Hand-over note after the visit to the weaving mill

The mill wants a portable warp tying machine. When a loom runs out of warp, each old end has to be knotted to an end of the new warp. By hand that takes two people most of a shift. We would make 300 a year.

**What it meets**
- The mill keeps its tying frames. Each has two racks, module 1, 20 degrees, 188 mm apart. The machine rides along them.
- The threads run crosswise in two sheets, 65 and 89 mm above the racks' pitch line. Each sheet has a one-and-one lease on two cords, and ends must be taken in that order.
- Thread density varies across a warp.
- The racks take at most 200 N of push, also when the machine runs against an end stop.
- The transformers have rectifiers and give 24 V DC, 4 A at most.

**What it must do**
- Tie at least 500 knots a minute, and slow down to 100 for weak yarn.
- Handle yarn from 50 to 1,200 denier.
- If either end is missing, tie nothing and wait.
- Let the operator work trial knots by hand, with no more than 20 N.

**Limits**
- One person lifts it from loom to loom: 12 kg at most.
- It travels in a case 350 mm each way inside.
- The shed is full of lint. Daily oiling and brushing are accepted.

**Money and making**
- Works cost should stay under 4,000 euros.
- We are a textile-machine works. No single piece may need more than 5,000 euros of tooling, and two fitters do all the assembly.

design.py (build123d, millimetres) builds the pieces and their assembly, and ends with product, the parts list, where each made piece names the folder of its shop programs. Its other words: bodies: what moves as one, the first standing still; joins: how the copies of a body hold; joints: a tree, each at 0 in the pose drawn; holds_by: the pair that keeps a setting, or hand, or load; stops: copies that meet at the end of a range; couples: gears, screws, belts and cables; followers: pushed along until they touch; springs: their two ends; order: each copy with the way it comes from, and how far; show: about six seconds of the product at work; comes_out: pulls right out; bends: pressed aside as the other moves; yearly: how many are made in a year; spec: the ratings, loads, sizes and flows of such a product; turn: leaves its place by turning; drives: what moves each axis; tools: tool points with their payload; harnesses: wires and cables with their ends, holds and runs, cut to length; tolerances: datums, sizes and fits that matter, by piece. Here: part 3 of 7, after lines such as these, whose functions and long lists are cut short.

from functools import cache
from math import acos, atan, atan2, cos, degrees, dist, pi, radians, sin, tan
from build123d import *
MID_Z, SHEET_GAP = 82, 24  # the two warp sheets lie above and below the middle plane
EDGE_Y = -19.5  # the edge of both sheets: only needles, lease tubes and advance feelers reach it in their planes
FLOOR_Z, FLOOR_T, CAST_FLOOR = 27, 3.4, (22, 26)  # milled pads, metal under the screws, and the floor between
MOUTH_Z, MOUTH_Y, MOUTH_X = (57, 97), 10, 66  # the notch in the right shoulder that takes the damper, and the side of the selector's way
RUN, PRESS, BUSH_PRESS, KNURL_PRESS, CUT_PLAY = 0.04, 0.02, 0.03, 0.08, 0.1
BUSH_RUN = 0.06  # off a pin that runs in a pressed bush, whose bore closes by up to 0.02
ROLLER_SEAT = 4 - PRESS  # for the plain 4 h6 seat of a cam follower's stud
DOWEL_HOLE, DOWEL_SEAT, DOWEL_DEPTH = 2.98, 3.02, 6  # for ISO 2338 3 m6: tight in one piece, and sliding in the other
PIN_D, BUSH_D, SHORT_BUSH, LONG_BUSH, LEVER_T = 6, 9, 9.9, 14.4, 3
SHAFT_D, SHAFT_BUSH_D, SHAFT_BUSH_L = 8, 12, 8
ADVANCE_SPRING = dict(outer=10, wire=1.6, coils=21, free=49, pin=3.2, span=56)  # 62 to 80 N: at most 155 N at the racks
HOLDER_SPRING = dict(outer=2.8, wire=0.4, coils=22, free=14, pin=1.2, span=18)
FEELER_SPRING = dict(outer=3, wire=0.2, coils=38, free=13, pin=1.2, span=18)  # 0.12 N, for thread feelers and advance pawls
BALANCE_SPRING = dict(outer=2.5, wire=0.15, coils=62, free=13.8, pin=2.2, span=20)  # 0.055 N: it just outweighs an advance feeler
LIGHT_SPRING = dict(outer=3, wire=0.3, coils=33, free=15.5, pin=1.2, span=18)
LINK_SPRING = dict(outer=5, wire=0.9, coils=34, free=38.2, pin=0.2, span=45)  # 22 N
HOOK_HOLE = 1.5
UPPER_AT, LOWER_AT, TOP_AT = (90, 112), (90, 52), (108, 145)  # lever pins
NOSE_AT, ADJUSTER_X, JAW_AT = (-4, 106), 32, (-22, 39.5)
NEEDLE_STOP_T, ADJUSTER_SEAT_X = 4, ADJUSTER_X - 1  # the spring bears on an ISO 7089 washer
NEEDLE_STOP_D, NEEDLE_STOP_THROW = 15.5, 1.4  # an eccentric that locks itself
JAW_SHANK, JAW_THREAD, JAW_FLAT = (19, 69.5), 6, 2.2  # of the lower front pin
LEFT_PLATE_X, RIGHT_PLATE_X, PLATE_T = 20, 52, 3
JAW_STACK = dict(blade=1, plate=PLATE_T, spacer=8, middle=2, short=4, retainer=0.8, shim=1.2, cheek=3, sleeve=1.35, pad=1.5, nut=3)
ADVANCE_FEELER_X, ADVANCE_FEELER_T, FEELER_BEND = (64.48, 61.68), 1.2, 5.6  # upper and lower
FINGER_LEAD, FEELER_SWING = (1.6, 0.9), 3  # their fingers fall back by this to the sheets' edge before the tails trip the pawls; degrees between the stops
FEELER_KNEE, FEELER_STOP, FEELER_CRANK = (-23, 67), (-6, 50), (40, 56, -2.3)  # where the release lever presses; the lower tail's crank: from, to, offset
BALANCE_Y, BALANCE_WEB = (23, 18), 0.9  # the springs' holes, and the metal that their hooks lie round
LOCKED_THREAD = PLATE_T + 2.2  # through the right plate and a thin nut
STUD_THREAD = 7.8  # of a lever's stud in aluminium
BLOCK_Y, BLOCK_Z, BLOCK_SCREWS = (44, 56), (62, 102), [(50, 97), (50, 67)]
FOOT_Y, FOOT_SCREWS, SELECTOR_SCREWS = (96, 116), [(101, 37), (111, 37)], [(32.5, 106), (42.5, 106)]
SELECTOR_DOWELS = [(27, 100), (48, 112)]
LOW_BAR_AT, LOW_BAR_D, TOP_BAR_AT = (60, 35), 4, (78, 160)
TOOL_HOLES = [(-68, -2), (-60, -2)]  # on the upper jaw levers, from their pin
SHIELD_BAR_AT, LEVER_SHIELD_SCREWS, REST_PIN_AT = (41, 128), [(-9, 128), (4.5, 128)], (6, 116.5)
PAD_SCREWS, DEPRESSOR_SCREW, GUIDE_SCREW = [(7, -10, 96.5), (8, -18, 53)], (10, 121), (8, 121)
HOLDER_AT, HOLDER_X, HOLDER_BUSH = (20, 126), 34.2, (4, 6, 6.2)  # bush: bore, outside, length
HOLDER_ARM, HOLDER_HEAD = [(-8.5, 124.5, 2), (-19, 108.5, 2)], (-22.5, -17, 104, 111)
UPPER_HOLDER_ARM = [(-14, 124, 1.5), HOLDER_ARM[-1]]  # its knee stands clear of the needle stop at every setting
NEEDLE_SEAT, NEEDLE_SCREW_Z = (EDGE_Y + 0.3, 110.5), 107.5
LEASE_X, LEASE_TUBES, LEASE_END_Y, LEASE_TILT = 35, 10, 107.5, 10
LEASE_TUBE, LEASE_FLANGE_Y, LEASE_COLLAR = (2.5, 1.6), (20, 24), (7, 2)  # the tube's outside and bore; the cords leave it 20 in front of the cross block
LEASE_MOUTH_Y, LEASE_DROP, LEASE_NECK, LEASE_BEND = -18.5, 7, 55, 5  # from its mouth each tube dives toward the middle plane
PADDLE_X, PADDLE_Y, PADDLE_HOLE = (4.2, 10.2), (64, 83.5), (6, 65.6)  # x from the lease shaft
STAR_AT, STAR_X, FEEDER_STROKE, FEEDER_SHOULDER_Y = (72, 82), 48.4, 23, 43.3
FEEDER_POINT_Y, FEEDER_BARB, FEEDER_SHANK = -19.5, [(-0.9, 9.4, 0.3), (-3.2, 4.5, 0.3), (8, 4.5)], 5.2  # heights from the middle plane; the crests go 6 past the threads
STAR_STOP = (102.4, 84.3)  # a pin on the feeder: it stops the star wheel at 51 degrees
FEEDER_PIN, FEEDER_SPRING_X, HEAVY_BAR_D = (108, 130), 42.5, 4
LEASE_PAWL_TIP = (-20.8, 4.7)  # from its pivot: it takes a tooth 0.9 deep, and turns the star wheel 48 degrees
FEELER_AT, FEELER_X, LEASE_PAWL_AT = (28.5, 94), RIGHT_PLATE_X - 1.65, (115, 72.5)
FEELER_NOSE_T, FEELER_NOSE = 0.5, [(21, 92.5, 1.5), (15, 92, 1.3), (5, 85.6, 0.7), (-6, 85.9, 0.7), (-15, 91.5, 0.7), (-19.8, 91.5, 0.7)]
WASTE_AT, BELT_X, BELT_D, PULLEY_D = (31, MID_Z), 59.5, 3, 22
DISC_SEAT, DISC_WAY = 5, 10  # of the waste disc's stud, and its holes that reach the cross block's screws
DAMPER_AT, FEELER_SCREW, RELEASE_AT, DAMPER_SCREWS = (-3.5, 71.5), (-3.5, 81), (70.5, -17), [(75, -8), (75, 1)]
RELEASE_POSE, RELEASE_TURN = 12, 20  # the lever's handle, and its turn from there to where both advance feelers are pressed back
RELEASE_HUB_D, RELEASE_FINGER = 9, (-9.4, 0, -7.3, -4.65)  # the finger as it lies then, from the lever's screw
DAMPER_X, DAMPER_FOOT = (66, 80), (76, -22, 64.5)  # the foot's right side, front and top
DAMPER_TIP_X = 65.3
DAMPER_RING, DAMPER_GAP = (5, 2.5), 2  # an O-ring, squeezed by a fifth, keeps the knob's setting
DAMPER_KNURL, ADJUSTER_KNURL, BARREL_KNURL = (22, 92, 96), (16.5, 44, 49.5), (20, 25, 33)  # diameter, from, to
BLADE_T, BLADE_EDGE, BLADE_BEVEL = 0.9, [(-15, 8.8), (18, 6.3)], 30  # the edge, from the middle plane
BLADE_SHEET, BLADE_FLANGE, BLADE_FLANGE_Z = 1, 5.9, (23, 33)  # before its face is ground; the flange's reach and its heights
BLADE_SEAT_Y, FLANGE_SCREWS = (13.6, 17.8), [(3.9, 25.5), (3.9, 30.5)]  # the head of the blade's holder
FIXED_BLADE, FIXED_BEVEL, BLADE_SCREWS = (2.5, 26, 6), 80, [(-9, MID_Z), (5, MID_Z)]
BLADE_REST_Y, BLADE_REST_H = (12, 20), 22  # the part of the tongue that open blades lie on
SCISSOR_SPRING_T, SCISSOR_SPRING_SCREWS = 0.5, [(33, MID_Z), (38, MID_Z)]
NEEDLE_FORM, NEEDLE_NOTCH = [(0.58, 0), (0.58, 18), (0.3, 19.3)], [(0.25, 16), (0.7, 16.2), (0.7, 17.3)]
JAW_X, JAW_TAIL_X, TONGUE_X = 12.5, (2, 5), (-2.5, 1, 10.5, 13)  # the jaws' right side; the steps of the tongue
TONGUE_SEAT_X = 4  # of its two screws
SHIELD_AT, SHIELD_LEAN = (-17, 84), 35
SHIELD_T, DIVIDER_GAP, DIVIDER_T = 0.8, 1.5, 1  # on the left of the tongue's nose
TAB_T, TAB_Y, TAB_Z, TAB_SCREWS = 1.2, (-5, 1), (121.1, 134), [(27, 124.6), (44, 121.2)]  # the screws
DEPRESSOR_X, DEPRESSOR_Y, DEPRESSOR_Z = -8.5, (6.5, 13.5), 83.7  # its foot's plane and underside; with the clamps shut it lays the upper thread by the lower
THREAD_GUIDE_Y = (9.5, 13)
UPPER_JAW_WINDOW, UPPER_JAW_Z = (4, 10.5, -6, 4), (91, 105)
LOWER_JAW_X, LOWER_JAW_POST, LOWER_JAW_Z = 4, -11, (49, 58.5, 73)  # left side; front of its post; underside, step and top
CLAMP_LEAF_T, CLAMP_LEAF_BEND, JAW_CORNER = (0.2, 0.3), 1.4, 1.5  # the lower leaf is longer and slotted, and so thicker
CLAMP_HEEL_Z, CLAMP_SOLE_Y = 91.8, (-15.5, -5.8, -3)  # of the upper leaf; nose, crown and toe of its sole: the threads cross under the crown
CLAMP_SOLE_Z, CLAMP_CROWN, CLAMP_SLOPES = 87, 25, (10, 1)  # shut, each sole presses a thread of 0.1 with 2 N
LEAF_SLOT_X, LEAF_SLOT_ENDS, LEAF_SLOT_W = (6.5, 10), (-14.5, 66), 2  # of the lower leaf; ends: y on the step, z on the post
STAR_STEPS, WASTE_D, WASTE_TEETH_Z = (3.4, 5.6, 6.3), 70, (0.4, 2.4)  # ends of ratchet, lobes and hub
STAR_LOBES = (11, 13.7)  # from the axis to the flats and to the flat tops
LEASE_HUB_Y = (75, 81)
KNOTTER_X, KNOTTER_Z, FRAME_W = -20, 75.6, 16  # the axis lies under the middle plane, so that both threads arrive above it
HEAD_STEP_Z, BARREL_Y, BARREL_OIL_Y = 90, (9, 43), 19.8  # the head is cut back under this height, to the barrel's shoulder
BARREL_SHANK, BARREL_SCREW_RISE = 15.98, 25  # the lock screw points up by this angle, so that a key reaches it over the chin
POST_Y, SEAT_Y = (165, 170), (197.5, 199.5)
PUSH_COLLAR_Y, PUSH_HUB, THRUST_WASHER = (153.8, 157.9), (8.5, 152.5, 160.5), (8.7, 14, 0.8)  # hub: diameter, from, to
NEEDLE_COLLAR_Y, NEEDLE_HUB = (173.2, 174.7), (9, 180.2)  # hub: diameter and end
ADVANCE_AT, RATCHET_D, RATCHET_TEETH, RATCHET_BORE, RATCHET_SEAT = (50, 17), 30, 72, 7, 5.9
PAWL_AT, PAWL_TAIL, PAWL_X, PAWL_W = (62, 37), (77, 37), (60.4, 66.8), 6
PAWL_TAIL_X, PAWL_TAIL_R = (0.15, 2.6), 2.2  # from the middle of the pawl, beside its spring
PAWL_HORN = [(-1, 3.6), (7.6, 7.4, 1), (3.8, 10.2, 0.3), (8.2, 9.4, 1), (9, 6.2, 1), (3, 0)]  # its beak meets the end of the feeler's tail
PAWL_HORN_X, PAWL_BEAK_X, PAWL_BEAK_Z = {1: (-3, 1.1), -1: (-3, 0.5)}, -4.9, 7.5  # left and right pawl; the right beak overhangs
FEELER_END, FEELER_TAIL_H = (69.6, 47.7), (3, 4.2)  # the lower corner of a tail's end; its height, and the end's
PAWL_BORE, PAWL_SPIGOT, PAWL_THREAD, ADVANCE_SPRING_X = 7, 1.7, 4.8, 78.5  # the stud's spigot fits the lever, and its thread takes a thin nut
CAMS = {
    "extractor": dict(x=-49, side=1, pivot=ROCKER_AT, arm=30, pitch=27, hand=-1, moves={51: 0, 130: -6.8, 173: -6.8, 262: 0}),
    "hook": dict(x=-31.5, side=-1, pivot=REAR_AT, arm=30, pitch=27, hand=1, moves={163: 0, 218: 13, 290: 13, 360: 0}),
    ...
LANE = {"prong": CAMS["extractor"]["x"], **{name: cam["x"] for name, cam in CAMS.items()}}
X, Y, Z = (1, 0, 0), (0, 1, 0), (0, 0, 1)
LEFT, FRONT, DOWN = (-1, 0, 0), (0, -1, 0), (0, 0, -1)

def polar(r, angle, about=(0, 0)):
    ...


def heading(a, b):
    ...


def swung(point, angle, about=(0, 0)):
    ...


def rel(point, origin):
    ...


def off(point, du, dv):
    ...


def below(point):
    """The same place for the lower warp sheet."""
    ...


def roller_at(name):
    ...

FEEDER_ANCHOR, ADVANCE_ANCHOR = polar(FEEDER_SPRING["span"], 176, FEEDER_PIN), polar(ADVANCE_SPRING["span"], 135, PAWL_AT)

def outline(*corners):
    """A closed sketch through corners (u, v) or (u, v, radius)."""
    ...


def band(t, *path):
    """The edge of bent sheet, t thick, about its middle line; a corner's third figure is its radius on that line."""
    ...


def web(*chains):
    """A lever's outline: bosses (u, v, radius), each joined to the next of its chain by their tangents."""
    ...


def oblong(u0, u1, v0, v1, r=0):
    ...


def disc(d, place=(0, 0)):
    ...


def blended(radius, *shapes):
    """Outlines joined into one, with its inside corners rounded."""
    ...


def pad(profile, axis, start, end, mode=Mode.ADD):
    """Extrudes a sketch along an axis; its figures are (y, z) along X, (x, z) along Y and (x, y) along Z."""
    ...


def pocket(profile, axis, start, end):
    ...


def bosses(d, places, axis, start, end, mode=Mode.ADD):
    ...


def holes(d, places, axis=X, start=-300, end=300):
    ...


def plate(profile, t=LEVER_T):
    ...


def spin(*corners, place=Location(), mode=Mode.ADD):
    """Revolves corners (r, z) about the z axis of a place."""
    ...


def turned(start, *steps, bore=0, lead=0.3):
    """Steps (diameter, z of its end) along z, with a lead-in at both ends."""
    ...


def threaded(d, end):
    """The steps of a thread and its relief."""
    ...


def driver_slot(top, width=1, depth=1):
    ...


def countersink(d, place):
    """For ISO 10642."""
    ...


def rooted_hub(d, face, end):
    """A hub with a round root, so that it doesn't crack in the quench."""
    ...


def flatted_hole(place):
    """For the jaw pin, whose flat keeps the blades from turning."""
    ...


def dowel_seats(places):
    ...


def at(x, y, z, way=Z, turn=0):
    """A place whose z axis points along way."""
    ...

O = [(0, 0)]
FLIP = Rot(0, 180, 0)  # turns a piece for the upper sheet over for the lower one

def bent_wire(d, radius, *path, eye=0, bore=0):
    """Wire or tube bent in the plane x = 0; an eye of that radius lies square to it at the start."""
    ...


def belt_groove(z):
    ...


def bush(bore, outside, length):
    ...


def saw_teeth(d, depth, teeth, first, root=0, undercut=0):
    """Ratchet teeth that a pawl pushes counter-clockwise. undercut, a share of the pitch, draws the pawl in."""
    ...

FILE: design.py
@cache
def make_advance_lever():
    """The cam draws it back and its spring feeds, so a head that is blocked only leaves the roller off the cam."""
    roller, pawl = (rel(p, ADVANCE_AT) for p in (roller_at("advance"), PAWL_AT))
    anchor = rel(off(PAWL_TAIL, 0, FEELER_SPRING["span"]), ADVANCE_AT)
    with BuildPart() as lever:
        plate(blended(2, web([(0, 0, 8), (*pawl, 7), (*roller, 4.5)], [(*off(pawl, 14, 9), 4), (*anchor, 3)])))
        holes(SHAFT_BUSH_D, O)
        holes(ROLLER_SEAT, [roller])
        holes(5, [pawl])
        holes(2, [anchor])
    return lever.part


def advance_pawl(side):
    tip, tail = rel(off(ADVANCE_AT, 0.1, RATCHET_D / 2 - 0.39), PAWL_AT), rel(PAWL_TAIL, PAWL_AT)
    with BuildPart() as pawl:
        pad(web([(0, 0, 4.5), (*tail, PAWL_TAIL_R)]), X, *sorted(side * x for x in PAWL_TAIL_X))
        plate(outline(tip, off(tip, 2.2, 2), (-1, -3.3), (-1, 3.3), off(tip, 0.6, 3.5)), PAWL_W)
        pad(outline(*PAWL_HORN), X, *PAWL_HORN_X[side])
        if side < 0:
            pad(outline(*PAWL_HORN) & oblong(0, 12, PAWL_BEAK_Z, 12), X, PAWL_BEAK_X, 0)
        bosses(PAWL_BORE + 3.5, O, X, -PAWL_W / 2, PAWL_W / 2)
        holes(PAWL_BORE, O)
        holes(2, [tail])
    return pawl.part


@cache
def make_advance_pawl():
    return advance_pawl(1)


@cache
def make_right_advance_pawl():
    return advance_pawl(-1)


def shoulder_screw(thread, thread_l, d, length, head_d, head_h, play=RUN):
    with BuildPart() as screw:
        turned(-thread_l, *threaded(thread, 0), (d - play, length), (head_d, length + head_h))
        driver_slot(length + head_h, 1, head_h / 2)
    return screw.part


@cache
def make_pawl_stud():
    """A nut holds it in the lever; the groove in its tail takes the advance spring."""
    groove, half, head = LANE["advance"] - LEVER_T / 2 - ADVANCE_SPRING_X, ADVANCE_SPRING["wire"] / 2 + 0.1, 12.7
    with BuildPart() as stud:
        turned(groove - 2.5, (3.9, groove - half), (ADVANCE_SPRING["pin"], groove + half), (3.9, -PAWL_SPIGOT - PAWL_THREAD), *threaded(5, -PAWL_SPIGOT),
               (5 - 0.02, 0), (PAWL_BORE - RUN, head), (9.5, head + 1.6))
        driver_slot(head + 1.6, 1, 0.8)
    return stud.part


BALANCE_Z = FEELER_END[1] + FEELER_TAIL_H[1] - BALANCE_WEB / 2  # the middle of the lower hooks


def feeler_outline(spring_y, window, *finger):
    """The finger meets the edge of its warp sheet and gives way to 0.03 N. The tail then stands before the pawl's beak, and the pawl trips itself
    out of its ratchet as it comes forward; the blow runs along the tail into the pin, and not into the yarn."""
    (y, z), (high, end) = FEELER_END, FEELER_TAIL_H
    tail = [(0, z + end + 0.5, 3), (spring_y - 2, z + end), (spring_y + 2, z + end, 2), (spring_y + 6, z + high, 2), (y - 6, z + high, 2), (y - 2, z + end, 1), (y, z + end, 0.5),
            (y, z), (0, z, 10), (-19, 33)]
    stop = rel(FEELER_STOP, JAW_AT)
    with BuildSketch() as feeler:
        add(blended(1, outline(*[rel(c, JAW_AT) for c in ((FEELER_KNEE[0], 46), (*FEELER_KNEE, 0.5), *finger, *tail)]), disc(16)))
        add([disc(8), disc(3.1, swung(stop, FEELER_SWING / 2)), disc(HOOK_HOLE, rel((spring_y, BALANCE_Z - (BALANCE_WEB + HOOK_HOLE) / 2), JAW_AT)),
             outline(*[rel((*c, 2), JAW_AT) for c in window])], mode=Mode.SUBTRACT)
    return feeler.sketch


@cache
def make_lower_advance_feeler():
    """Its tail is cranked to the middle of the left pawl's beak."""
    front, top, (start, end, aside) = EDGE_Y - FINGER_LEAD[1], MID_Z - SHEET_GAP / 2 + 4, FEELER_CRANK
    window = [(-19, 51), (-7, 55), (-4, 70), (-17, 70)]
    with BuildPart() as feeler:
        pad(feeler_outline(BALANCE_Y[1], window, (front, FEELER_KNEE[1] + 0.5, 0.5), (front, top, 1), (0, top, 2)), X, aside - 1, 1)
        pad(band(ADVANCE_FEELER_T, (0, -10), (0, start - JAW_AT[0], FEELER_BEND), (aside, end - JAW_AT[0], FEELER_BEND), (aside, 100)), Z, -10, 40, Mode.INTERSECT)
    return feeler.part


@cache
def make_upper_advance_feeler():
    """Its throat lets the lower sheet and the picked threads by."""
    front, sheet = EDGE_Y - FINGER_LEAD[0], MID_Z + SHEET_GAP / 2
    window = [(-19, 51), (-4, 55), (-3, 66), (-19, 64)]
    with BuildPart() as feeler:
        plate(feeler_outline(BALANCE_Y[0], window, (-18, FEELER_KNEE[1], 3), (-8.5, 75, 4), (-8.5, 87, 3), (front, sheet - 3, 1), (front, sheet + 2.5, 1), (0, sheet - 1, 8)),
              ADVANCE_FEELER_T)
    return feeler.part


@cache
def make_feeler_sleeve():
    return ring(PIN_D, 8 - RUN, JAW_STACK["sleeve"])


@cache
def make_damper_body():
    y, z = DAMPER_AT
    (left, right), (side, front, top) = DAMPER_X, DAMPER_FOOT
    with BuildPart() as body:
        pad(outline((y - 8, MOUTH_Z[0]), (y - 8, z + 14, 8), (y + 11, z + 14, 10), (y + 11, MOUTH_Z[0])), X, left, right)
        pad(outline((front, MOUTH_Z[0]), (front, top), (y - 8, top, 1.5), (y - 8, top + 2), (y, top + 2), (y, MOUTH_Z[0])), X, left, side)
        fillet(body.edges().filter_by(Axis.Z).group_by(Axis.Y)[0], 2)
        holes(6, [DAMPER_AT])
        holes(3, [FEELER_SCREW])
        holes(4, DAMPER_SCREWS, Z, MOUTH_Z[0], MOUTH_Z[0] + 9)
        holes(4, [RELEASE_AT], Z)
    return body.part


@cache
def make_damper_knob():
    """Screwed in, its M6 tip presses the upper advance feeler on its pad and steadies it; the rim is knurled."""
    rim, neck, end = DAMPER_KNURL
    with BuildPart() as knob:
        turned(DAMPER_TIP_X, *threaded(6, DAMPER_X[1] + DAMPER_GAP), (11, 88), (8, neck), (rim, end), lead=0.6)
    return knob.part


@cache
def make_release_lever():
    """Its finger presses both advance feelers back, and their tails lift the pawls: the advance stops, and the head can be slid along its racks."""
    knee, rise = (7, 1), 30
    with BuildPart() as lever:
        pad(Rot(0, 0, RELEASE_TURN - RELEASE_POSE) * blended(0.5, web([(0, 0, RELEASE_HUB_D / 2), (0, RELEASE_FINGER[2] + 3, 3)]), oblong(*RELEASE_FINGER)), Z, 0, 2)
        pad(band(2, (0, 1), (*knee, 3), polar(9, rise, knee)), Y, -2.3, 2.3)
        with Locations(Pos(knee[0], 0, knee[1]) * Rot(0, -rise, 0) * Pos(10, 0, 0)):
            Cylinder(3.6, 2)
        holes(5, O, Z)
    return lever.part


@cache
def make_release_screw():
    return shoulder_screw(4, 6, 5, 2.6, 9, 1.8)


# ---- Selector, clamps and scissors
def side_plate(jaw):
    """jaw: the front of the lower half. The yarn runs in the mouth between the halves."""
    rear = [(FOOT_Y[1], FLOOR_Z), (FOOT_Y[1], 44, 3), (97, 48, 3), (97, 66, 3), (93, 72, 3), (93, 100, 3), (97, 106, 3), (97, 132, 4), (115, 139, 5), (115, 152, 5),
            (98, 152, 4), (84, 166, 4), (70, 166, 4), (60, 147, 4)]
    nose = [(2, 147, 2), (2, 118, 6), (-10, 111, 5), (-10, 97, 3), (25, 99, 2), (25, 65, 2)]
    with BuildPart() as side:
        pad(outline(*nose, *jaw, *rear), X, 0, PLATE_T)
        holes(4.5, BLOCK_SCREWS + FOOT_SCREWS)
        holes(LOW_BAR_D, [LOW_BAR_AT])
        holes(3, [TOP_BAR_AT])
        holes(HEAVY_BAR_D, [FEEDER_ANCHOR])
        holes(20, [(68, 128)])
    return side.part


@cache
def make_left_side_plate():
    with BuildPart() as side:
        add(side_plate([(8, 65, 10), (-26, 46), (-22, 32), (-8, FLOOR_Z)]))
        bosses(17, [JAW_AT], X, 0, PLATE_T)
        holes(PIN_D, [UPPER_AT, LOWER_AT, TOP_AT])
        flatted_hole(JAW_AT)
        holes(10, [STAR_AT])  # way for the star wheel's stud
        holes(5, [NOSE_AT])
        holes(3.4, [GUIDE_SCREW, SHIELD_BAR_AT])
        for place in FOOT_SCREWS:
            countersink(4, at(0, *place, LEFT))
    return side.part


PLATE_STUDS = [UPPER_AT, LOWER_AT, TOP_AT, NOSE_AT, STAR_AT]
FEELER_PIN = off(FEELER_AT, 0, 11)
FEELER_ANCHOR = off(FEELER_PIN, FEELER_SPRING["span"], 0)


@cache
def make_right_side_plate():
    with BuildPart() as side:
        add(side_plate([(12, 63, 4), (8, FLOOR_Z)]))
        holes(4, PLATE_STUDS)
        holes(DISC_SEAT, [WASTE_AT])
        holes(3, [FEELER_AT, below(FEELER_AT)])
        holes(DOWEL_HOLE, [REST_PIN_AT])
        holes(2, [FEELER_ANCHOR, below(FEELER_ANCHOR)])
        for place in BLOCK_SCREWS + FOOT_SCREWS:
            countersink(4, at(PLATE_T, *place, X))
    return side.part


INNER_X = (LEFT_PLATE_X + PLATE_T, RIGHT_PLATE_X)
LEASE_AXES = [(LEASE_X, MID_Z + side * SHEET_GAP / 2) for side in (1, -1)]
CLICK_SCREW, FEEDER_WAY_X = (46.9, 91.5), LANE["feeder"] - LEVER_T / 2 - 0.1


def tapped_ends(places, left, right):
    holes(4, places, X, INNER_X[0], INNER_X[0] + left)
    holes(4, places, X, INNER_X[1] - right, INNER_X[1])


@cache
def make_cross_block():
    with BuildPart() as block:
        pad(oblong(*BLOCK_Y, *BLOCK_Z), X, *INNER_X)
        pocket(oblong(FEEDER_WAY_X, INNER_X[1], MID_Z - 6 - CUT_PLAY, MID_Z + 6 + CUT_PLAY), Y, *BLOCK_Y)
        holes(5, LEASE_AXES, Y)
        holes(2, [CLICK_SCREW], Y, BLOCK_Y[1] - 5, BLOCK_Y[1])
        tapped_ends(BLOCK_SCREWS, 7.2, 8.6)
    return block.part


@cache
def make_foot_block():
    with BuildPart() as block:
        pad(oblong(*FOOT_Y, FLOOR_Z, 42), X, *INNER_X)
        holes(4, SELECTOR_SCREWS, Z)
        dowel_seats(SELECTOR_DOWELS)
        tapped_ends(FOOT_SCREWS, 8.6, 8.6)
    return block.part


@cache
def make_lever_pin():
    return shoulder_screw(4, LOCKED_THREAD, PIN_D, RIGHT_PLATE_X, 10, 2, BUSH_RUN)


@cache
def make_top_pin():
    return shoulder_screw(4, LOCKED_THREAD, PIN_D, RIGHT_PLATE_X - LEFT_PLATE_X, 10, 2, BUSH_RUN)


@cache
def make_lever_stud():
    return shoulder_screw(4, STUD_THREAD, PIN_D, SHORT_BUSH + 0.1, 9, 2, BUSH_RUN)


@cache
def make_star_stud():
    """Hardened and ground: the star wheel turns on it, and the feeder slides on it.."""
    return shoulder_screw(4, LOCKED_THREAD, PIN_D, RIGHT_PLATE_X - STAR_X + STAR_STEPS[-1] + 0.1, 9, 2)


@cache
def make_pivot_screw():
    return shoulder_screw(3, LEVER_T, 4, LEVER_T + 0.3, 7, 1.6)


@cache
def make_short_bush():
    return bush(PIN_D, BUSH_D + BUSH_PRESS, SHORT_BUSH)


@cache
def make_long_bush():
    return bush(PIN_D, BUSH_D + BUSH_PRESS, LONG_BUSH)


HEEL = UPPER_AT[1] - MID_Z
LOW_TAIL, TOP_TAIL = (0, LOW_BAR_AT[1] - LOWER_AT[1]), (0, TOP_BAR_AT[1] - TOP_AT[1])


def upper_lever(name, tip):
    """Roller on the tail; the round heel works the lower lever."""
    roller = rel(roller_at(name), UPPER_AT)
    with BuildPart() as lever:
        plate(blended(1, web([(*tip, 4), (tip[0] * 0.4, tip[1] * 0.4, 4.5), (0, 0, 7), (*roller, 4.5)]),
                      outline((-5, 0), (5, 0), (6.8, -HEEL), (2, -HEEL), (2, 8 - HEEL, 6)), disc(7, (3.5, -HEEL))))
        holes(BUSH_D, O)
        holes(ROLLER_SEAT, [roller])
    return lever.part


def lower_lever(tip):
    """The spring on its tail closes both levers as far as the cam allows."""
    with BuildPart() as lever:
        plate(blended(1, web([(*tip, 4), (tip[0] * 0.4, tip[1] * 0.4, 4.5), (0, 0, 7), (*LOW_TAIL, 3.5)]),
                      outline((-6.5, 0), (3, 0), (0, HEEL - 10), (0, HEEL + 3.5, 1), (-5, HEEL + 3.5, 2))))
        holes(BUSH_D, O)
        holes(3, [LOW_TAIL])
    return lever.part


@cache
def make_upper_jaw_lever():
    with BuildPart() as lever:
        add(upper_lever("clamp", TOOL_HOLES[0]))
        holes(3, TOOL_HOLES)
    return lever.part

@cache
def make_lower_jaw_lever():
    places = [(u, -v) for u, v in TOOL_HOLES]
    with BuildPart() as lever:
        add(lower_lever(places[0]))
        holes(3, places)
    return lever.part


HOLDER_PIN, HOLDER_STOP = off(HOLDER_AT, 0, 7), off(HOLDER_AT, -3.5, -8)
HOLDER_ANCHOR = polar(HOLDER_SPRING["span"], -30, HOLDER_PIN)


@cache
def make_upper_needle_lever():
    tip, stop, anchor = (rel(p, UPPER_AT) for p in (HOLDER_AT, HOLDER_STOP, HOLDER_ANCHOR))
    with BuildPart() as lever:
        add(upper_lever("needle", tip))
        plate(web([(*tip, 4), (*stop, 2.8)]))
        holes(3, [tip, *[rel(p, UPPER_AT) for p in TAB_SCREWS]])
        holes(2, [stop, anchor])
    return lever.part


@cache
def make_lower_needle_lever():
    tip, stop, anchor = (rel(below(p), LOWER_AT) for p in (HOLDER_AT, HOLDER_STOP, HOLDER_ANCHOR))
    with BuildPart() as lever:
        add(lower_lever(tip))
        plate(web([(*tip, 4), (*stop, 2.8)]))
        holes(3, [tip])
        holes(2, [stop, anchor])
    return lever.part


def needle_holder(arm):
    """Reaches round the front pin to the edge of its sheet. Its spring keeps the tail on the stop pin, and lets the needle give."""
    y, z = HOLDER_AT
    with BuildPart() as holder:
        plate(blended(1, web([(*HOLDER_PIN, 2.2), (y, z, 5)], [(y, z, 2.5), *arm]), oblong(*HOLDER_HEAD, 0.5), oblong(y - 2.5, y + 2.5, z - 10, z, 1)))
        holes(HOLDER_BUSH[1], [HOLDER_AT])
        holes(2, [HOLDER_PIN])
        holes(1.2, [(0, NEEDLE_SEAT[0])], Z, HOLDER_HEAD[2], NEEDLE_SEAT[1])
        holes(2, [(0, NEEDLE_SCREW_Z)], Y, HOLDER_HEAD[0], NEEDLE_SEAT[0] + 0.4)
    return holder.part


@cache
def make_needle_holder():
    """The lower one: its arm slants behind the jaw spacers."""
    return needle_holder(HOLDER_ARM)


@cache
def make_upper_needle_holder():
    return needle_holder(UPPER_HOLDER_ARM)


@cache
def make_holder_bush():
    bore, outside, length = HOLDER_BUSH
    return bush(bore, outside + PRESS, length)


@cache
def make_holder_screw():
    return shoulder_screw(3, LEVER_T, HOLDER_BUSH[0], HOLDER_BUSH[2] + 0.2, 7, 1.6, BUSH_RUN)


@cache
def make_separating_needle():
    """The notch takes one thread."""
    with BuildPart() as needle:
        spin((0, 0), *NEEDLE_FORM, (0, NEEDLE_FORM[-1][1]))
        pocket(outline(*NEEDLE_NOTCH), X, -1, 1)
    return needle.part


@cache
def make_lifting_tab():
    """For raising the needle by hand; it lands on the needle stop."""
    x, rear, (low, high) = LANE["needle"] + LEVER_T / 2 + TAB_T / 2, TAB_Y[1], TAB_Z
    end = [(*off(TAB_SCREWS[-1], 4, side * 4), 3) for side in (-1, 1)]
    with BuildPart() as tab:
        pad(band(TAB_T, (x, high), (x, low, 3), (29, low)), Y, *TAB_Y)
        pad(outline((rear, low + 5), *end, (rear, high)), X, x - TAB_T / 2, x + TAB_T / 2)
        holes(3.2, TAB_SCREWS)
    return tab.part


UPPER_TOOL = [off(UPPER_AT, *hole) for hole in TOOL_HOLES]
LOWER_TOOL = [below(p) for p in UPPER_TOOL]


@cache
def make_presser_foot():
    """Presses the edge of its sheet 2 toward the middle, which draws the leading threads taut."""
    with BuildPart() as foot:
        plate(outline((34, 32, 3), (15, 32, 4), (7, 18.5, 4), (EDGE_Y - 7, 18.5, 0.8), (EDGE_Y - 4, 14.5, 2), (16, 14.5, 1), (17, 24, 2), (34, 24, 3)), 1.2)
        holes(3.2, [off(p, 0, -MID_Z) for p in UPPER_TOOL])
    return foot.part


def blade_blank():
    """The upper blade before it is ground. The screws in its flange are reached from the front, beside the side plate."""
    (front, rear), (low, high), t = BLADE_EDGE, BLADE_FLANGE_Z, BLADE_SHEET
    x, y = BLADE_T - t / 2, BLADE_SEAT_Y[0] - t / 2
    with BuildPart() as blank:
        pad(outline((y - 3, high), (-6, 30, 12), (-17, 22, 6), front, rear, (rear[0], 17, 3), (y - 4, low - 2.5, 1), (y - 4, low, 0.8), (y - 3, low)), X, x - t / 2, x + t / 2)
        pad(band(t, (x, y - 3), (x, y, 2 * t), (BLADE_FLANGE, y)), Z, low, high)
        holes(2.2, FLANGE_SCREWS, Y)
    return blank.part


@cache
def make_upper_blade():
    with BuildPart() as blade:
        add(blade_blank())
        split(bisect_by=Plane.YZ)
        split(bisect_by=Plane(Pos(0, *BLADE_EDGE[0]) * Rot(heading(*BLADE_EDGE), BLADE_BEVEL - 90, 0)))
    return blade.part


HOLDER_SIDE = LANE["scissor"] - LEVER_T / 2 - TONGUE_X[-1]  # the lever's left side, from the plane of the cut


@cache
def make_blade_holder():
    """Stays on its lever, and reaches round the lever's end.."""
    (front, rear), side, end = BLADE_SEAT_Y, HOLDER_SIDE, UPPER_TOOL[1][0] + 4
    with BuildPart() as holder:
        pad(outline((side + 0.9, front), (BLADE_FLANGE + 0.5, front), (BLADE_FLANGE + 0.5, rear), (side, rear, 0.2), (side, end), (side - LEVER_T, end), (side - LEVER_T, front + 2.2),
                    (side, front + 2.2, 1.25), (side, front + 0.9)), Z, *BLADE_FLANGE_Z)
        holes(2, FLANGE_SCREWS, Y)
        holes(3.2, [off(p, 0, -MID_Z) for p in UPPER_TOOL])
    return holder.part


@cache
def make_lower_blade():
    with BuildPart() as blade:
        mirror(make_upper_blade(), Plane.XY)
    return blade.part


@cache
def make_fixed_blade():
    """Turned end for end, it gives four edges."""
    t, length, width = FIXED_BLADE
    back, pitch = width / 2 - t / tan(radians(FIXED_BEVEL)), dist(*BLADE_SCREWS)
    with BuildPart() as blade:
        pad(outline((0, -width / 2), (0, width / 2), (-t, back), (-t, -back)), Y, -length / 2, length / 2)
        with Locations(*[at(0, side * pitch / 2, 0, X) for side in (-1, 1)]):
            CounterSinkHole(1.1, 2.2, counter_sink_angle=90)  # socket screws: an angled key reaches them in the yarn mouth
    return blade.part


@cache
def make_upper_clamp_jaw():
    (x, front, z), (low, high) = PAD_SCREWS[0], UPPER_JAW_Z
    body = outline((front, low, JAW_CORNER), (-6, low), (-6, 99, 2), (15, 99, 3), (15, 121), (7, 121), (6, high, 3), (front, high, JAW_CORNER))
    with BuildPart() as jaw:
        pad(blended(2, body, disc(12, DEPRESSOR_SCREW)), X, JAW_TAIL_X[0], JAW_X)
        pad(blended(1.5, oblong(8, 15, 103, 117), oblong(10, 34, 106, 114, 3)), X, *JAW_TAIL_X)
        bosses(12, [DEPRESSOR_SCREW], X, 1, JAW_TAIL_X[0])
        pocket(oblong(*UPPER_JAW_WINDOW, 2), Z, 96, 106)
        holes(3.2, UPPER_TOOL)
        holes(3, [DEPRESSOR_SCREW], X, 1, 8)
        holes(3, [(x, z)], Y, front, -6)
        holes(1.5, [(8, DEPRESSOR_SCREW[0])], Z, 124, 128)  # oil hole
    return jaw.part


@cache
def make_lower_clamp_jaw():
    (x, front, z), (low, step, high), post = PAD_SCREWS[1], LOWER_JAW_Z, LOWER_JAW_POST
    with BuildPart() as jaw:
        pad(outline((front, low), (15, low), (15, step), (-6, step, 2), (-6, high), *[(*p, JAW_CORNER) for p in ((post, high), (post, step), (front, step))]), X, LOWER_JAW_X, JAW_X)
        pad(outline((8, low), (15, low), (34, 50, 3), (34, 58, 3), (15, step), (8, step)), X, *JAW_TAIL_X)
        holes(3.2, LOWER_TOOL)
        holes(3, [(x, z)], Y, front, front + 6)
    return jaw.part


def clamp_leaf(t, screw, left, *path):
    """The nut holds it on the front of its jaw. Its round nose leads the thread under the sole, which is cut back to clear the fixed blade."""
    x, front, z = screw
    reach = CLAMP_HEEL_Z + 2 - MID_Z
    with BuildPart() as leaf:
        pad(band(t, *path), X, left, JAW_X)
        pocket(oblong(TONGUE_X[2] - 0.3, JAW_X + 1, MID_Z - reach, MID_Z + reach, 0.5), Y, EDGE_Y, 0)
        holes(3.6, [(x, z)], Y)  # the play sets the sole's height
    return leaf.part


def clamp_sole(face):
    """The path of the upper leaf below its jaw. The sole is crowned, so that it lands on the thread however it tilts."""
    (nose, crown, toe), z = CLAMP_SOLE_Y, CLAMP_SOLE_Z
    front, rear = (z + abs(y - crown) * tan(radians(slope)) for y, slope in zip((nose, toe), CLAMP_SLOPES))
    return [(face, CLAMP_HEEL_Z, CLAMP_LEAF_BEND), (nose, CLAMP_HEEL_Z, CLAMP_LEAF_BEND), (nose, front, CLAMP_LEAF_BEND), (crown, z, CLAMP_CROWN), (toe, rear)]


@cache
def make_upper_clamp_leaf():
    t = CLAMP_LEAF_T[0]
    face, top = PAD_SCREWS[0][1] - t / 2, UPPER_JAW_Z[1] + t / 2
    return clamp_leaf(t, PAD_SCREWS[0], JAW_TAIL_X[0], (face + 3.5, top), (face, top, CLAMP_LEAF_BEND), *clamp_sole(face))


@cache
def make_lower_clamp_leaf():
    t = CLAMP_LEAF_T[1]
    face, post, step = PAD_SCREWS[1][1] - t / 2, LOWER_JAW_POST - t / 2, LOWER_JAW_Z[1] + t / 2
    bends, (start, end) = [(face, step), (post, step)], LEAF_SLOT_ENDS
    with BuildPart() as leaf:
        add(clamp_leaf(t, PAD_SCREWS[1], LOWER_JAW_X, (face, LOWER_JAW_Z[0]), *[(*p, CLAMP_LEAF_BEND) for p in bends], *map(below, clamp_sole(post))))
        pocket(web(*[[(x, y, LEAF_SLOT_W / 2) for y in (start, post + 1)] for x in LEAF_SLOT_X]), Z, step - 1, step + 2)
        pocket(web(*[[(x, z, LEAF_SLOT_W / 2) for z in (step, end)] for x in LEAF_SLOT_X]), Y, post - 1, post + 1)
    return leaf.part


TONGUE_SCREW = (0.5, MID_Z)  # behind the line of the threads


@cache
def make_clamp_tongue():
    """Runs between the two warp sheets; both jaws close on it."""
    nose, left, seat, right = TONGUE_X
    rest = oblong(*BLADE_REST_Y, MID_Z - BLADE_REST_H / 2, MID_Z + BLADE_REST_H / 2, 2)
    plan = [(nose, -15), (seat, -15), (seat, BLADE_REST_Y[0]), (right, BLADE_REST_Y[0]), (right, BLOCK_Y[0]), (LEFT_PLATE_X, BLOCK_Y[0]), (LEFT_PLATE_X, BLOCK_Y[1]),
            (left, BLOCK_Y[1]), (left, TONGUE_SCREW[0] + 7), (nose, TONGUE_SCREW[0] + 7)]
    with BuildPart() as tongue:
        pad(blended(3, oblong(*BLOCK_Y, *BLOCK_Z), oblong(-15, BLOCK_Y[0], MID_Z - 3, MID_Z + 3), rest), X, nose, LEFT_PLATE_X)
        pad(outline(*plan), Z, *BLOCK_Z, Mode.INTERSECT)
        holes(4.5, BLOCK_SCREWS)
        holes(7.5, BLOCK_SCREWS, X, nose, TONGUE_SEAT_X)
        holes(2, BLADE_SCREWS, X, 5.5, seat)
        holes(2, SCISSOR_SPRING_SCREWS, X, right - 5, right)
        holes(1.6, BLADE_SCREWS + SCISSOR_SPRING_SCREWS)
        holes(3, [TONGUE_SCREW], X, nose, 3)
    return tongue.part


@cache
def make_scissor_spring():
    """A finger on each moving blade keeps it on the fixed one with 2 N.."""
    t, r = SCISSOR_SPRING_T, 2.5
    foot, (front, _), (rear, _) = TONGUE_X[-1] + t / 2, *SCISSOR_SPRING_SCREWS
    with BuildPart() as spring:
        pad(band(t, (foot, rear + 3), (foot, front - 4, r), (foot + 2.5, front - 10, r), (foot + BLADE_T - 0.02, 10, r), (foot + BLADE_T + 0.5, 6)), Z, MID_Z - 13, MID_Z + 13)
        pocket(oblong(0, front - 2.5, MID_Z - 8.5, MID_Z + 8.5, 1), X, 0, 20)
        holes(2.2, SCISSOR_SPRING_SCREWS)
    return spring.part


@cache
def make_clamp_shield():
    """Leans back between the sheets: the upper thread passes over it, the lower one behind it."""
    x, bend, flank, (y, z) = TONGUE_X[0] - SHIELD_T / 2, 2, 7, SHIELD_AT
    with BuildPart() as front:
        pad(band(SHIELD_T, (x, bend + 1), (x, 0, bend), (3.5, 0, 3), (8, -5, 3), (11.8, 1)), Z, -14, 0)
        pocket(outline((-4, -15), (-4, -flank), (0.8, -flank, 2), (2.8, -15)), Y, -10, 10)
    top, bottom = (swung((y + bend + 1, z - drop), -SHIELD_LEAN, SHIELD_AT) for drop in (0, flank))
    with BuildPart() as shield:
        add(Pos(0, y, z) * Rot(-SHIELD_LEAN, 0, 0) * front.part)
        pad(outline(top, (-13, MID_Z + 3, 2), *[(*off(TONGUE_SCREW, 4, v), 2) for v in (3, -3)], (-14, MID_Z - 3, 3), bottom), X, x - SHIELD_T / 2, x + SHIELD_T / 2)
        holes(3.2, [TONGUE_SCREW], X, -4, 0)
    return shield.part


@cache
def make_shield_bar():
    y, z = SHIELD_BAR_AT
    with BuildPart() as bar:
        pad(oblong(y - 4, y + 4, z - 4, z + 4), X, -13, LEFT_PLATE_X)
        holes(3, LEVER_SHIELD_SCREWS, Y)
        holes(3, [SHIELD_BAR_AT], X, LEFT_PLATE_X - 8, LEFT_PLATE_X)
    return bar.part


@cache
def make_lever_shield():
    """Keeps fluff from the clamp and scissor cams."""
    face = SHIELD_BAR_AT[0] - 4
    with BuildPart() as shield:
        pad(outline((-13, 132, 1), (-13, 124, 1), (-1, 124, 1), (-1, 118, 1), (15, 118, 1), (15, 132, 2)), Y, face - 1, face)
        holes(3.4, LEVER_SHIELD_SCREWS, Y)
    return shield.part


@cache
def make_yarn_divider():
    """Runs ahead between the sheets, and keeps them apart."""
    with BuildPart() as divider:
        pad(blended(4, web([(-37, 73.5, 1.2), (-18, MID_Z, 3), (*off(TONGUE_SCREW, 2, 0), 3)])), X, 0, DIVIDER_T)
        holes(3.2, [TONGUE_SCREW])
    return divider.part


@cache
def make_divider_spacer():
    return ring(3.2, 7, DIVIDER_GAP)


@cache
def make_yarn_depressor():
    """Its foot lays the upper thread beside the lower one, in the gripper's way."""
    x, (front, rear), z = DEPRESSOR_X, DEPRESSOR_Y, DEPRESSOR_Z
    with BuildPart() as depressor:
        pad(band(1, (0.5, 125), (0.5, 116, 3), (-1.5, 107, 3), (x, 95, 3), (x, z + 6)), Y, front, rear)
        pad(outline((rear, z + 6), (front, z + 6), (-16, z + 6, 0.8), (-16, z + 4, 1), (-12, z, 2), (rear, z, 3)), X, x - 0.5, x + 0.5)
        holes(3.2, [DEPRESSOR_SCREW])
    return depressor.part


@cache
def make_thread_guide():
    x = INNER_X[0] + 0.5
    with BuildPart() as guide:
        pad(band(1, (x, 125), (x, 73.5, 2), (31, 71.5, 3), (34.5, 65.5)), Y, *THREAD_GUIDE_Y)
        pad(oblong(4, THREAD_GUIDE_Y[1], 117, 125), X, x - 0.5, x + 0.5)
        holes(3.2, [GUIDE_SCREW])
    return guide.part


def hanging_lever(name, tail, *down):
    """A lever below its pin: roller, then the bosses in down; the spring's pin is at tail."""
    pivot = CAMS[name]["pivot"]
    roller = rel(roller_at(name), pivot)
    chain = [(0, 0, 6.5), (*roller, 4.5), *[rel(boss, pivot) for boss in down]]
    with BuildPart() as lever:
        plate(blended(1.5, web([(*tail, 3.5), *chain] if tail else chain)))
        if tail:
            holes(3, [tail])
        holes(BUSH_D, O)
        holes(ROLLER_SEAT, [roller])
    return lever.part


@cache
def make_lease_lever():
    """Its lower end stands back, so that both lease shafts slide 6.."""
    return hanging_lever("lease", TOP_TAIL, (LEASE_END_Y + 3.5, 100, 3.5), (LEASE_END_Y + 3.5, 90, 3.5), (LEASE_END_Y + 6.9, 66, 3.5))


FEEDER_TIP, LINK_HOLE, FEEDER_SLOT = (120, 94.5), (120, 101.5), [(STAR_AT[0] - 0.3, 0), (STAR_AT[0] + FEEDER_STROKE, 0)]


@cache
def make_feeder_lever():
    """Its spring sends the feeder out, and the cam draws it back with the threads.."""
    roller, pin = (rel(p, TOP_AT) for p in (roller_at("feeder"), FEEDER_PIN))
    with BuildPart() as lever:
        plate(blended(1.5, web([(*roller, 4.5), (0, 0, 7), (*pin, 5), rel((119, 100.5, 2.8), TOP_AT), (*rel(FEEDER_TIP, TOP_AT), 4)])))
        holes(BUSH_D, O)
        holes(ROLLER_SEAT, [roller])
        holes(HEAVY_BAR_D, [pin])
        holes(HOOK_HOLE, [rel(LINK_HOLE, TOP_AT)])
    return lever.part


@cache
def make_feeder_bar():
    """Its barbs draw the two threads back. The link spring holds its lug against the lever, and the thread feelers catch its shoulders.
    At the end of the stroke its pin stands in the way of the star wheel's next tooth, so that the wheel can't overrun.."""
    lug, post = FEEDER_TIP[0] + 4, LINK_HOLE[0] + LINK_SPRING["span"]
    half = [*FEEDER_BARB, (11, FEEDER_SHANK), (FEEDER_SHOULDER_Y, FEEDER_SHANK), (FEEDER_SHOULDER_Y, 6)]
    rear = [(lug, 6), (lug, 16.5, 1), (lug + 5, 16.5, 2), (lug + 6, 6, 2), (post - 3, 6, 2), (post - 2, 22, 1.5), (post + 3, 22, 2), (post + 4, -6, 3)]
    pawl, stop = (off(place, 0, -MID_Z) for place in (LEASE_PAWL_AT, STAR_STOP))
    with BuildPart() as bar:
        plate(outline((FEEDER_POINT_Y, 0, 1), *half, *rear, *[(u, -v, *r) for u, v, *r in reversed(half)]))
        plate(web([(*pawl, 3.5), (pawl[0], -3, 5)]))
        pocket(web([(*end, PIN_D / 2) for end in FEEDER_SLOT]), X, -2, 2)
        holes(3, [pawl, stop])
        holes(2, [off(pawl, -9, 4 + 1.5), off(pawl, LIGHT_SPRING["span"], 8)])
        holes(HOOK_HOLE, [(post, LINK_HOLE[1] - MID_Z)])
    return bar.part


@cache
def make_feeder_liner():
    """A wear strip between the feeder and the side plate.."""
    with BuildPart() as liner:
        pad(oblong(BLOCK_Y[0], STAR_AT[0] + 8, MID_Z - 6, MID_Z + 6, 1), X, LANE["feeder"] + LEVER_T / 2 + CUT_PLAY, RIGHT_PLATE_X)
        holes(PIN_D + CUT_PLAY, [STAR_AT])
    return liner.part


@cache
def make_thread_feeler():
    """Without a thread on its nose, its tail stops the feeder.."""
    reach, drop = FEEDER_SHOULDER_Y - 0.5 - FEELER_AT[0], MID_Z + FEEDER_SHANK - FEELER_AT[1]
    with BuildPart() as feeler:
        plate(blended(1, web([(-13, -2, 1.2), (-8, -1.5, 1.5), (0, 0, 3.6), (*rel(FEELER_PIN, FEELER_AT), 2.2)]),
                      outline((0, -3), (reach - 3.3, -3, 1), (reach - 2, drop), (reach, drop), (reach, 0, 2), (0, 3))))
        holes(4, O)
        holes(2, [rel(FEELER_PIN, FEELER_AT)])
    return feeler.part


@cache
def make_feeler_nose():
    """The picked thread presses it aside, and lets it go again in the dip behind."""
    with BuildPart() as nose:
        pad(blended(2, web(FEELER_NOSE)), X, -FEELER_NOSE_T / 2, FEELER_NOSE_T / 2)
    return nose.part


@cache
def make_lease_pawl():
    with BuildPart() as pawl:
        plate(blended(1, web([(0, 0, 3.5), (0, 8, 2.5)]), outline((0, -3), (LEASE_PAWL_TIP[0] + 2, 0), LEASE_PAWL_TIP, (-16, 2.2), (-12, 2.2), (-11, 4.5), (0, 4.5))))
        holes(4, O)
        holes(2, [(0, 8)])
    return pawl.part


@cache
def make_star_wheel():
    """Eight ratchet teeth and four flat-topped lobes: each feeder stroke reverses the lease, and the paddles hold it so.."""
    (ratchet, lobes, hub), (flat, top) = STAR_STEPS, STAR_LOBES
    with BuildPart() as star:
        pad(saw_teeth(16, 2, 8, 0, 0.5, 0.06), Z, 0, ratchet)
        pad(outline(*[(*swung((flat, side * (top * 2**0.5 - flat)), 90 * k), 1) for k in range(4) for side in (-1, 1)]), Z, ratchet, lobes)
        rooted_hub(10, lobes, hub)
        holes(PIN_D, O, Z)
    return star.part


@cache
def make_click_spring():
    """The holding pawl of the star wheel.."""
    x, z = CLICK_SCREW
    with BuildPart() as click:
        pad(band(0.3, (BLOCK_Y[1] + 0.15, z - 2.5), (BLOCK_Y[1] + 0.15, 98, 1.4), off(STAR_AT, -0.2, 6.1)), X, x - 1.2, x + 1.2)
        pad(oblong(x - 2.5, x + 2.5, z - 2.5, z + 2.5), Y, BLOCK_Y[1], BLOCK_Y[1] + 0.3)
        holes(2.2, [CLICK_SCREW], Y, BLOCK_Y[1], BLOCK_Y[1] + 1)
    return click.part


@cache
def make_lease_shaft():
    """At rest its collar lies on the cross block.."""
    with BuildPart() as shaft:
        turned(LEASE_FLANGE_Y[0], (4 + PRESS, LEASE_FLANGE_Y[1]), (5 - RUN, BLOCK_Y[0] - LEASE_COLLAR[1]), (LEASE_COLLAR[0], BLOCK_Y[0]),
               (5 - RUN, LEASE_HUB_Y[0]), (4 + PRESS, LEASE_HUB_Y[1]), (3.9, LEASE_END_Y))
    return shaft.part


@cache
def make_lease_flange():
    tubes = [(side * LEASE_TUBES / 2, LEASE_DROP) for side in (-1, 1)]
    with BuildPart() as flange:
        pad(blended(1.5, web([(*tubes[0], 2.5), (0, 0, 3.5), (*tubes[1], 2.5)])), Z, 0, LEASE_FLANGE_Y[1] - LEASE_FLANGE_Y[0])
        holes(4, O, Z)
        holes(LEASE_TUBE[0] + CUT_PLAY, tubes, Z)
    return flange.part


LEASE_PATH = [(0, LEASE_MOUTH_Y), (LEASE_DROP, LEASE_MOUTH_Y + LEASE_DROP / tan(radians(LEASE_NECK))), (LEASE_DROP, LEASE_FLANGE_Y[1])]


@cache
def make_lease_tube():
    """A lease cord runs through it. A thread that lies over it slides down the neck, into reach of feeler, barb and scissors."""
    return bent_wire(LEASE_TUBE[0], LEASE_BEND, *LEASE_PATH, bore=LEASE_TUBE[1])


@cache
def make_lease_arm():
    """Its hardened paddle rides on the star wheel, over the whole slide.."""
    (inner, outer), (front, rear) = PADDLE_X, PADDLE_Y
    with BuildPart() as arm:
        pad(blended(2, disc(8), oblong(0, outer, -1, 1)), Z, LEASE_HUB_Y[0], rear)
        pad(oblong(inner, outer, -1, 1), Z, front, rear)
        holes(HOOK_HOLE, [PADDLE_HOLE], Y)
        holes(4, O, Z)
    return arm.part


@cache
def make_waste_disc():
    """Its teeth run just behind the taut threads, and draw the slack, cut ends down and out of the selector."""
    with BuildPart() as wheel:
        pad(FLIP * saw_teeth(WASTE_D, 2.5, 24, 0, 1), Z, *WASTE_TEETH_Z)
        turned(0.1, (10, WASTE_TEETH_Z[1]), (PULLEY_D, 6.6), lead=0)
        belt_groove(BELT_X - RIGHT_PLATE_X - PLATE_T)
        holes(DISC_WAY, [swung(rel(p, WASTE_AT), turn) for p in BLOCK_SCREWS for turn in (0, 180)], Z)
        holes(PIN_D, O, Z)
    return wheel.part


@cache
def make_disc_stud():
    with BuildPart() as stud:
        turned(-PLATE_T, (DISC_SEAT + KNURL_PRESS, 0), (PIN_D - 2 * RUN, 6.8), (9, 8.4))
    return stud.part


@cache
def make_nose_pin():
    return shoulder_screw(4, PLATE_T + 3, 5, RIGHT_PLATE_X - LEFT_PLATE_X, 9, 1.6)


@cache
def make_stop_adjuster():
    """Knurled; it turns the needle stop, and the spring beside it keeps the setting."""
    rim, start, end = ADJUSTER_KNURL
    with BuildPart() as adjuster:
        turned(ADJUSTER_X, (9 - RUN, ADJUSTER_X + NEEDLE_STOP_T), (13, start), (rim, end), (12, INNER_X[1]), bore=5)
    return adjuster.part


@cache
def make_needle_stop():
    """Turned up, it meets the lifting tab and shortens the stroke of the sprung needle levers by up to 3. The tab's blow can't turn it."""
    with BuildPart() as stop:
        pad(disc(NEEDLE_STOP_D, (0, -NEEDLE_STOP_THROW)), X, 0, NEEDLE_STOP_T)
        holes(9, O)
    return stop.part


@cache
def make_jaw_pin():
    with BuildPart() as pin:
        turned(16, (11, JAW_SHANK[0]), (PIN_D - RUN, JAW_SHANK[1] - JAW_THREAD), (6, JAW_SHANK[1]))
        driver_slot(17.2, depth=1.2)
        pocket(oblong(-4, 4, -4, RUN - JAW_FLAT), Z, *JAW_SHANK)
    return pin.part


def ramp(t, *crest):
    """A blade on the lower front pin that leads slack ends up into the mouth."""
    with BuildPart() as blade:
        pad(outline((-5, 6.5), *[rel(c, JAW_AT) for c in crest], (4, -7)), X, 0, t)
        bosses(17, O, X, 0, t)
        flatted_hole((0, 0))
    return blade.part


@cache
def make_guide_blade():
    return ramp(JAW_STACK["blade"], (-6, 67, 12), (12, 67, 2), (12, 56, 5))


@cache
def make_middle_blade():
    return ramp(JAW_STACK["middle"], (-4, 63, 12), (11, 65, 2), (11, 57, 4))


@cache
def make_cheek():
    return ramp(JAW_STACK["cheek"], (-2, 74, 14), (14, 78, 3), (14, 60, 8))


@cache
def make_feeler_pad():
    """Keeps the advance feelers apart and the picked threads off them, and carries their stop and their springs. The damper presses the upper one against it."""
    under, end = BALANCE_Z + BALANCE_SPRING["span"] - BALANCE_WEB / 2, max(BALANCE_Y) + 2.5
    with BuildPart() as blade:
        add(ramp(JAW_STACK["pad"], (-19.5, 67, 2), (-10, 70, 4), (-10, 88, 3), (-13, 91.5, 1), (2, 91.5, 3), (3.5, under + 6, 3), (end, under + 4, 2), (end, under, 1),
                 (4, under, 3), (6, 50, 8)))
        holes(HOOK_HOLE, [rel((y, under + BALANCE_WEB + HOOK_HOLE / 2), JAW_AT) for y in BALANCE_Y])
        holes(2 - PRESS, [rel(FEELER_STOP, JAW_AT)])
    return blade.part


def retainer(head):
    with BuildPart() as blade:
        add(ramp(JAW_STACK["retainer"], off(head, -3, 0), off(head, 1, -2), (-9, 43, 6)))
        bosses(8, [rel(head, JAW_AT)], X, 0, 0.8)
    return blade.part


@cache
def make_long_retainer():
    return retainer((-5, 64))


@cache
def make_short_retainer():
    return retainer((-6, 54))


@cache
def make_jaw_spacer():
    return bush(PIN_D, 17, JAW_STACK["spacer"])


@cache
def make_short_spacer():
    return bush(PIN_D, 18, JAW_STACK["short"])


@cache
def make_retainer_shim():
    return ring(PIN_D + CUT_PLAY, 15, JAW_STACK["shim"])


# ---- Knotter, catcher and extractor
KNOTTER_AXIS = [(KNOTTER_X, KNOTTER_Z)]
BARREL_SCREW_WAY, SLEEVE_SCREW = (-cos(radians(BARREL_SCREW_RISE)), 0, sin(radians(BARREL_SCREW_RISE))), (sum(POST_Y) / 2, KNOTTER_Z)
BARREL_SCREW = Plane((KNOTTER_X, (BARREL_KNURL[2] + BARREL_Y[1]) / 2, KNOTTER_Z), x_dir=Y, z_dir=BARREL_SCREW_WAY).location
COLLAR_SCREW_Y = (NEEDLE_COLLAR_Y[1] + NEEDLE_HUB[1]) / 2
PUSH_SPRING_Y = PUSH_COLLAR_Y[1] + THRUST_WASHER[2]
SHIELD_SCREWS = [(-31, 97), (-31, 89)]
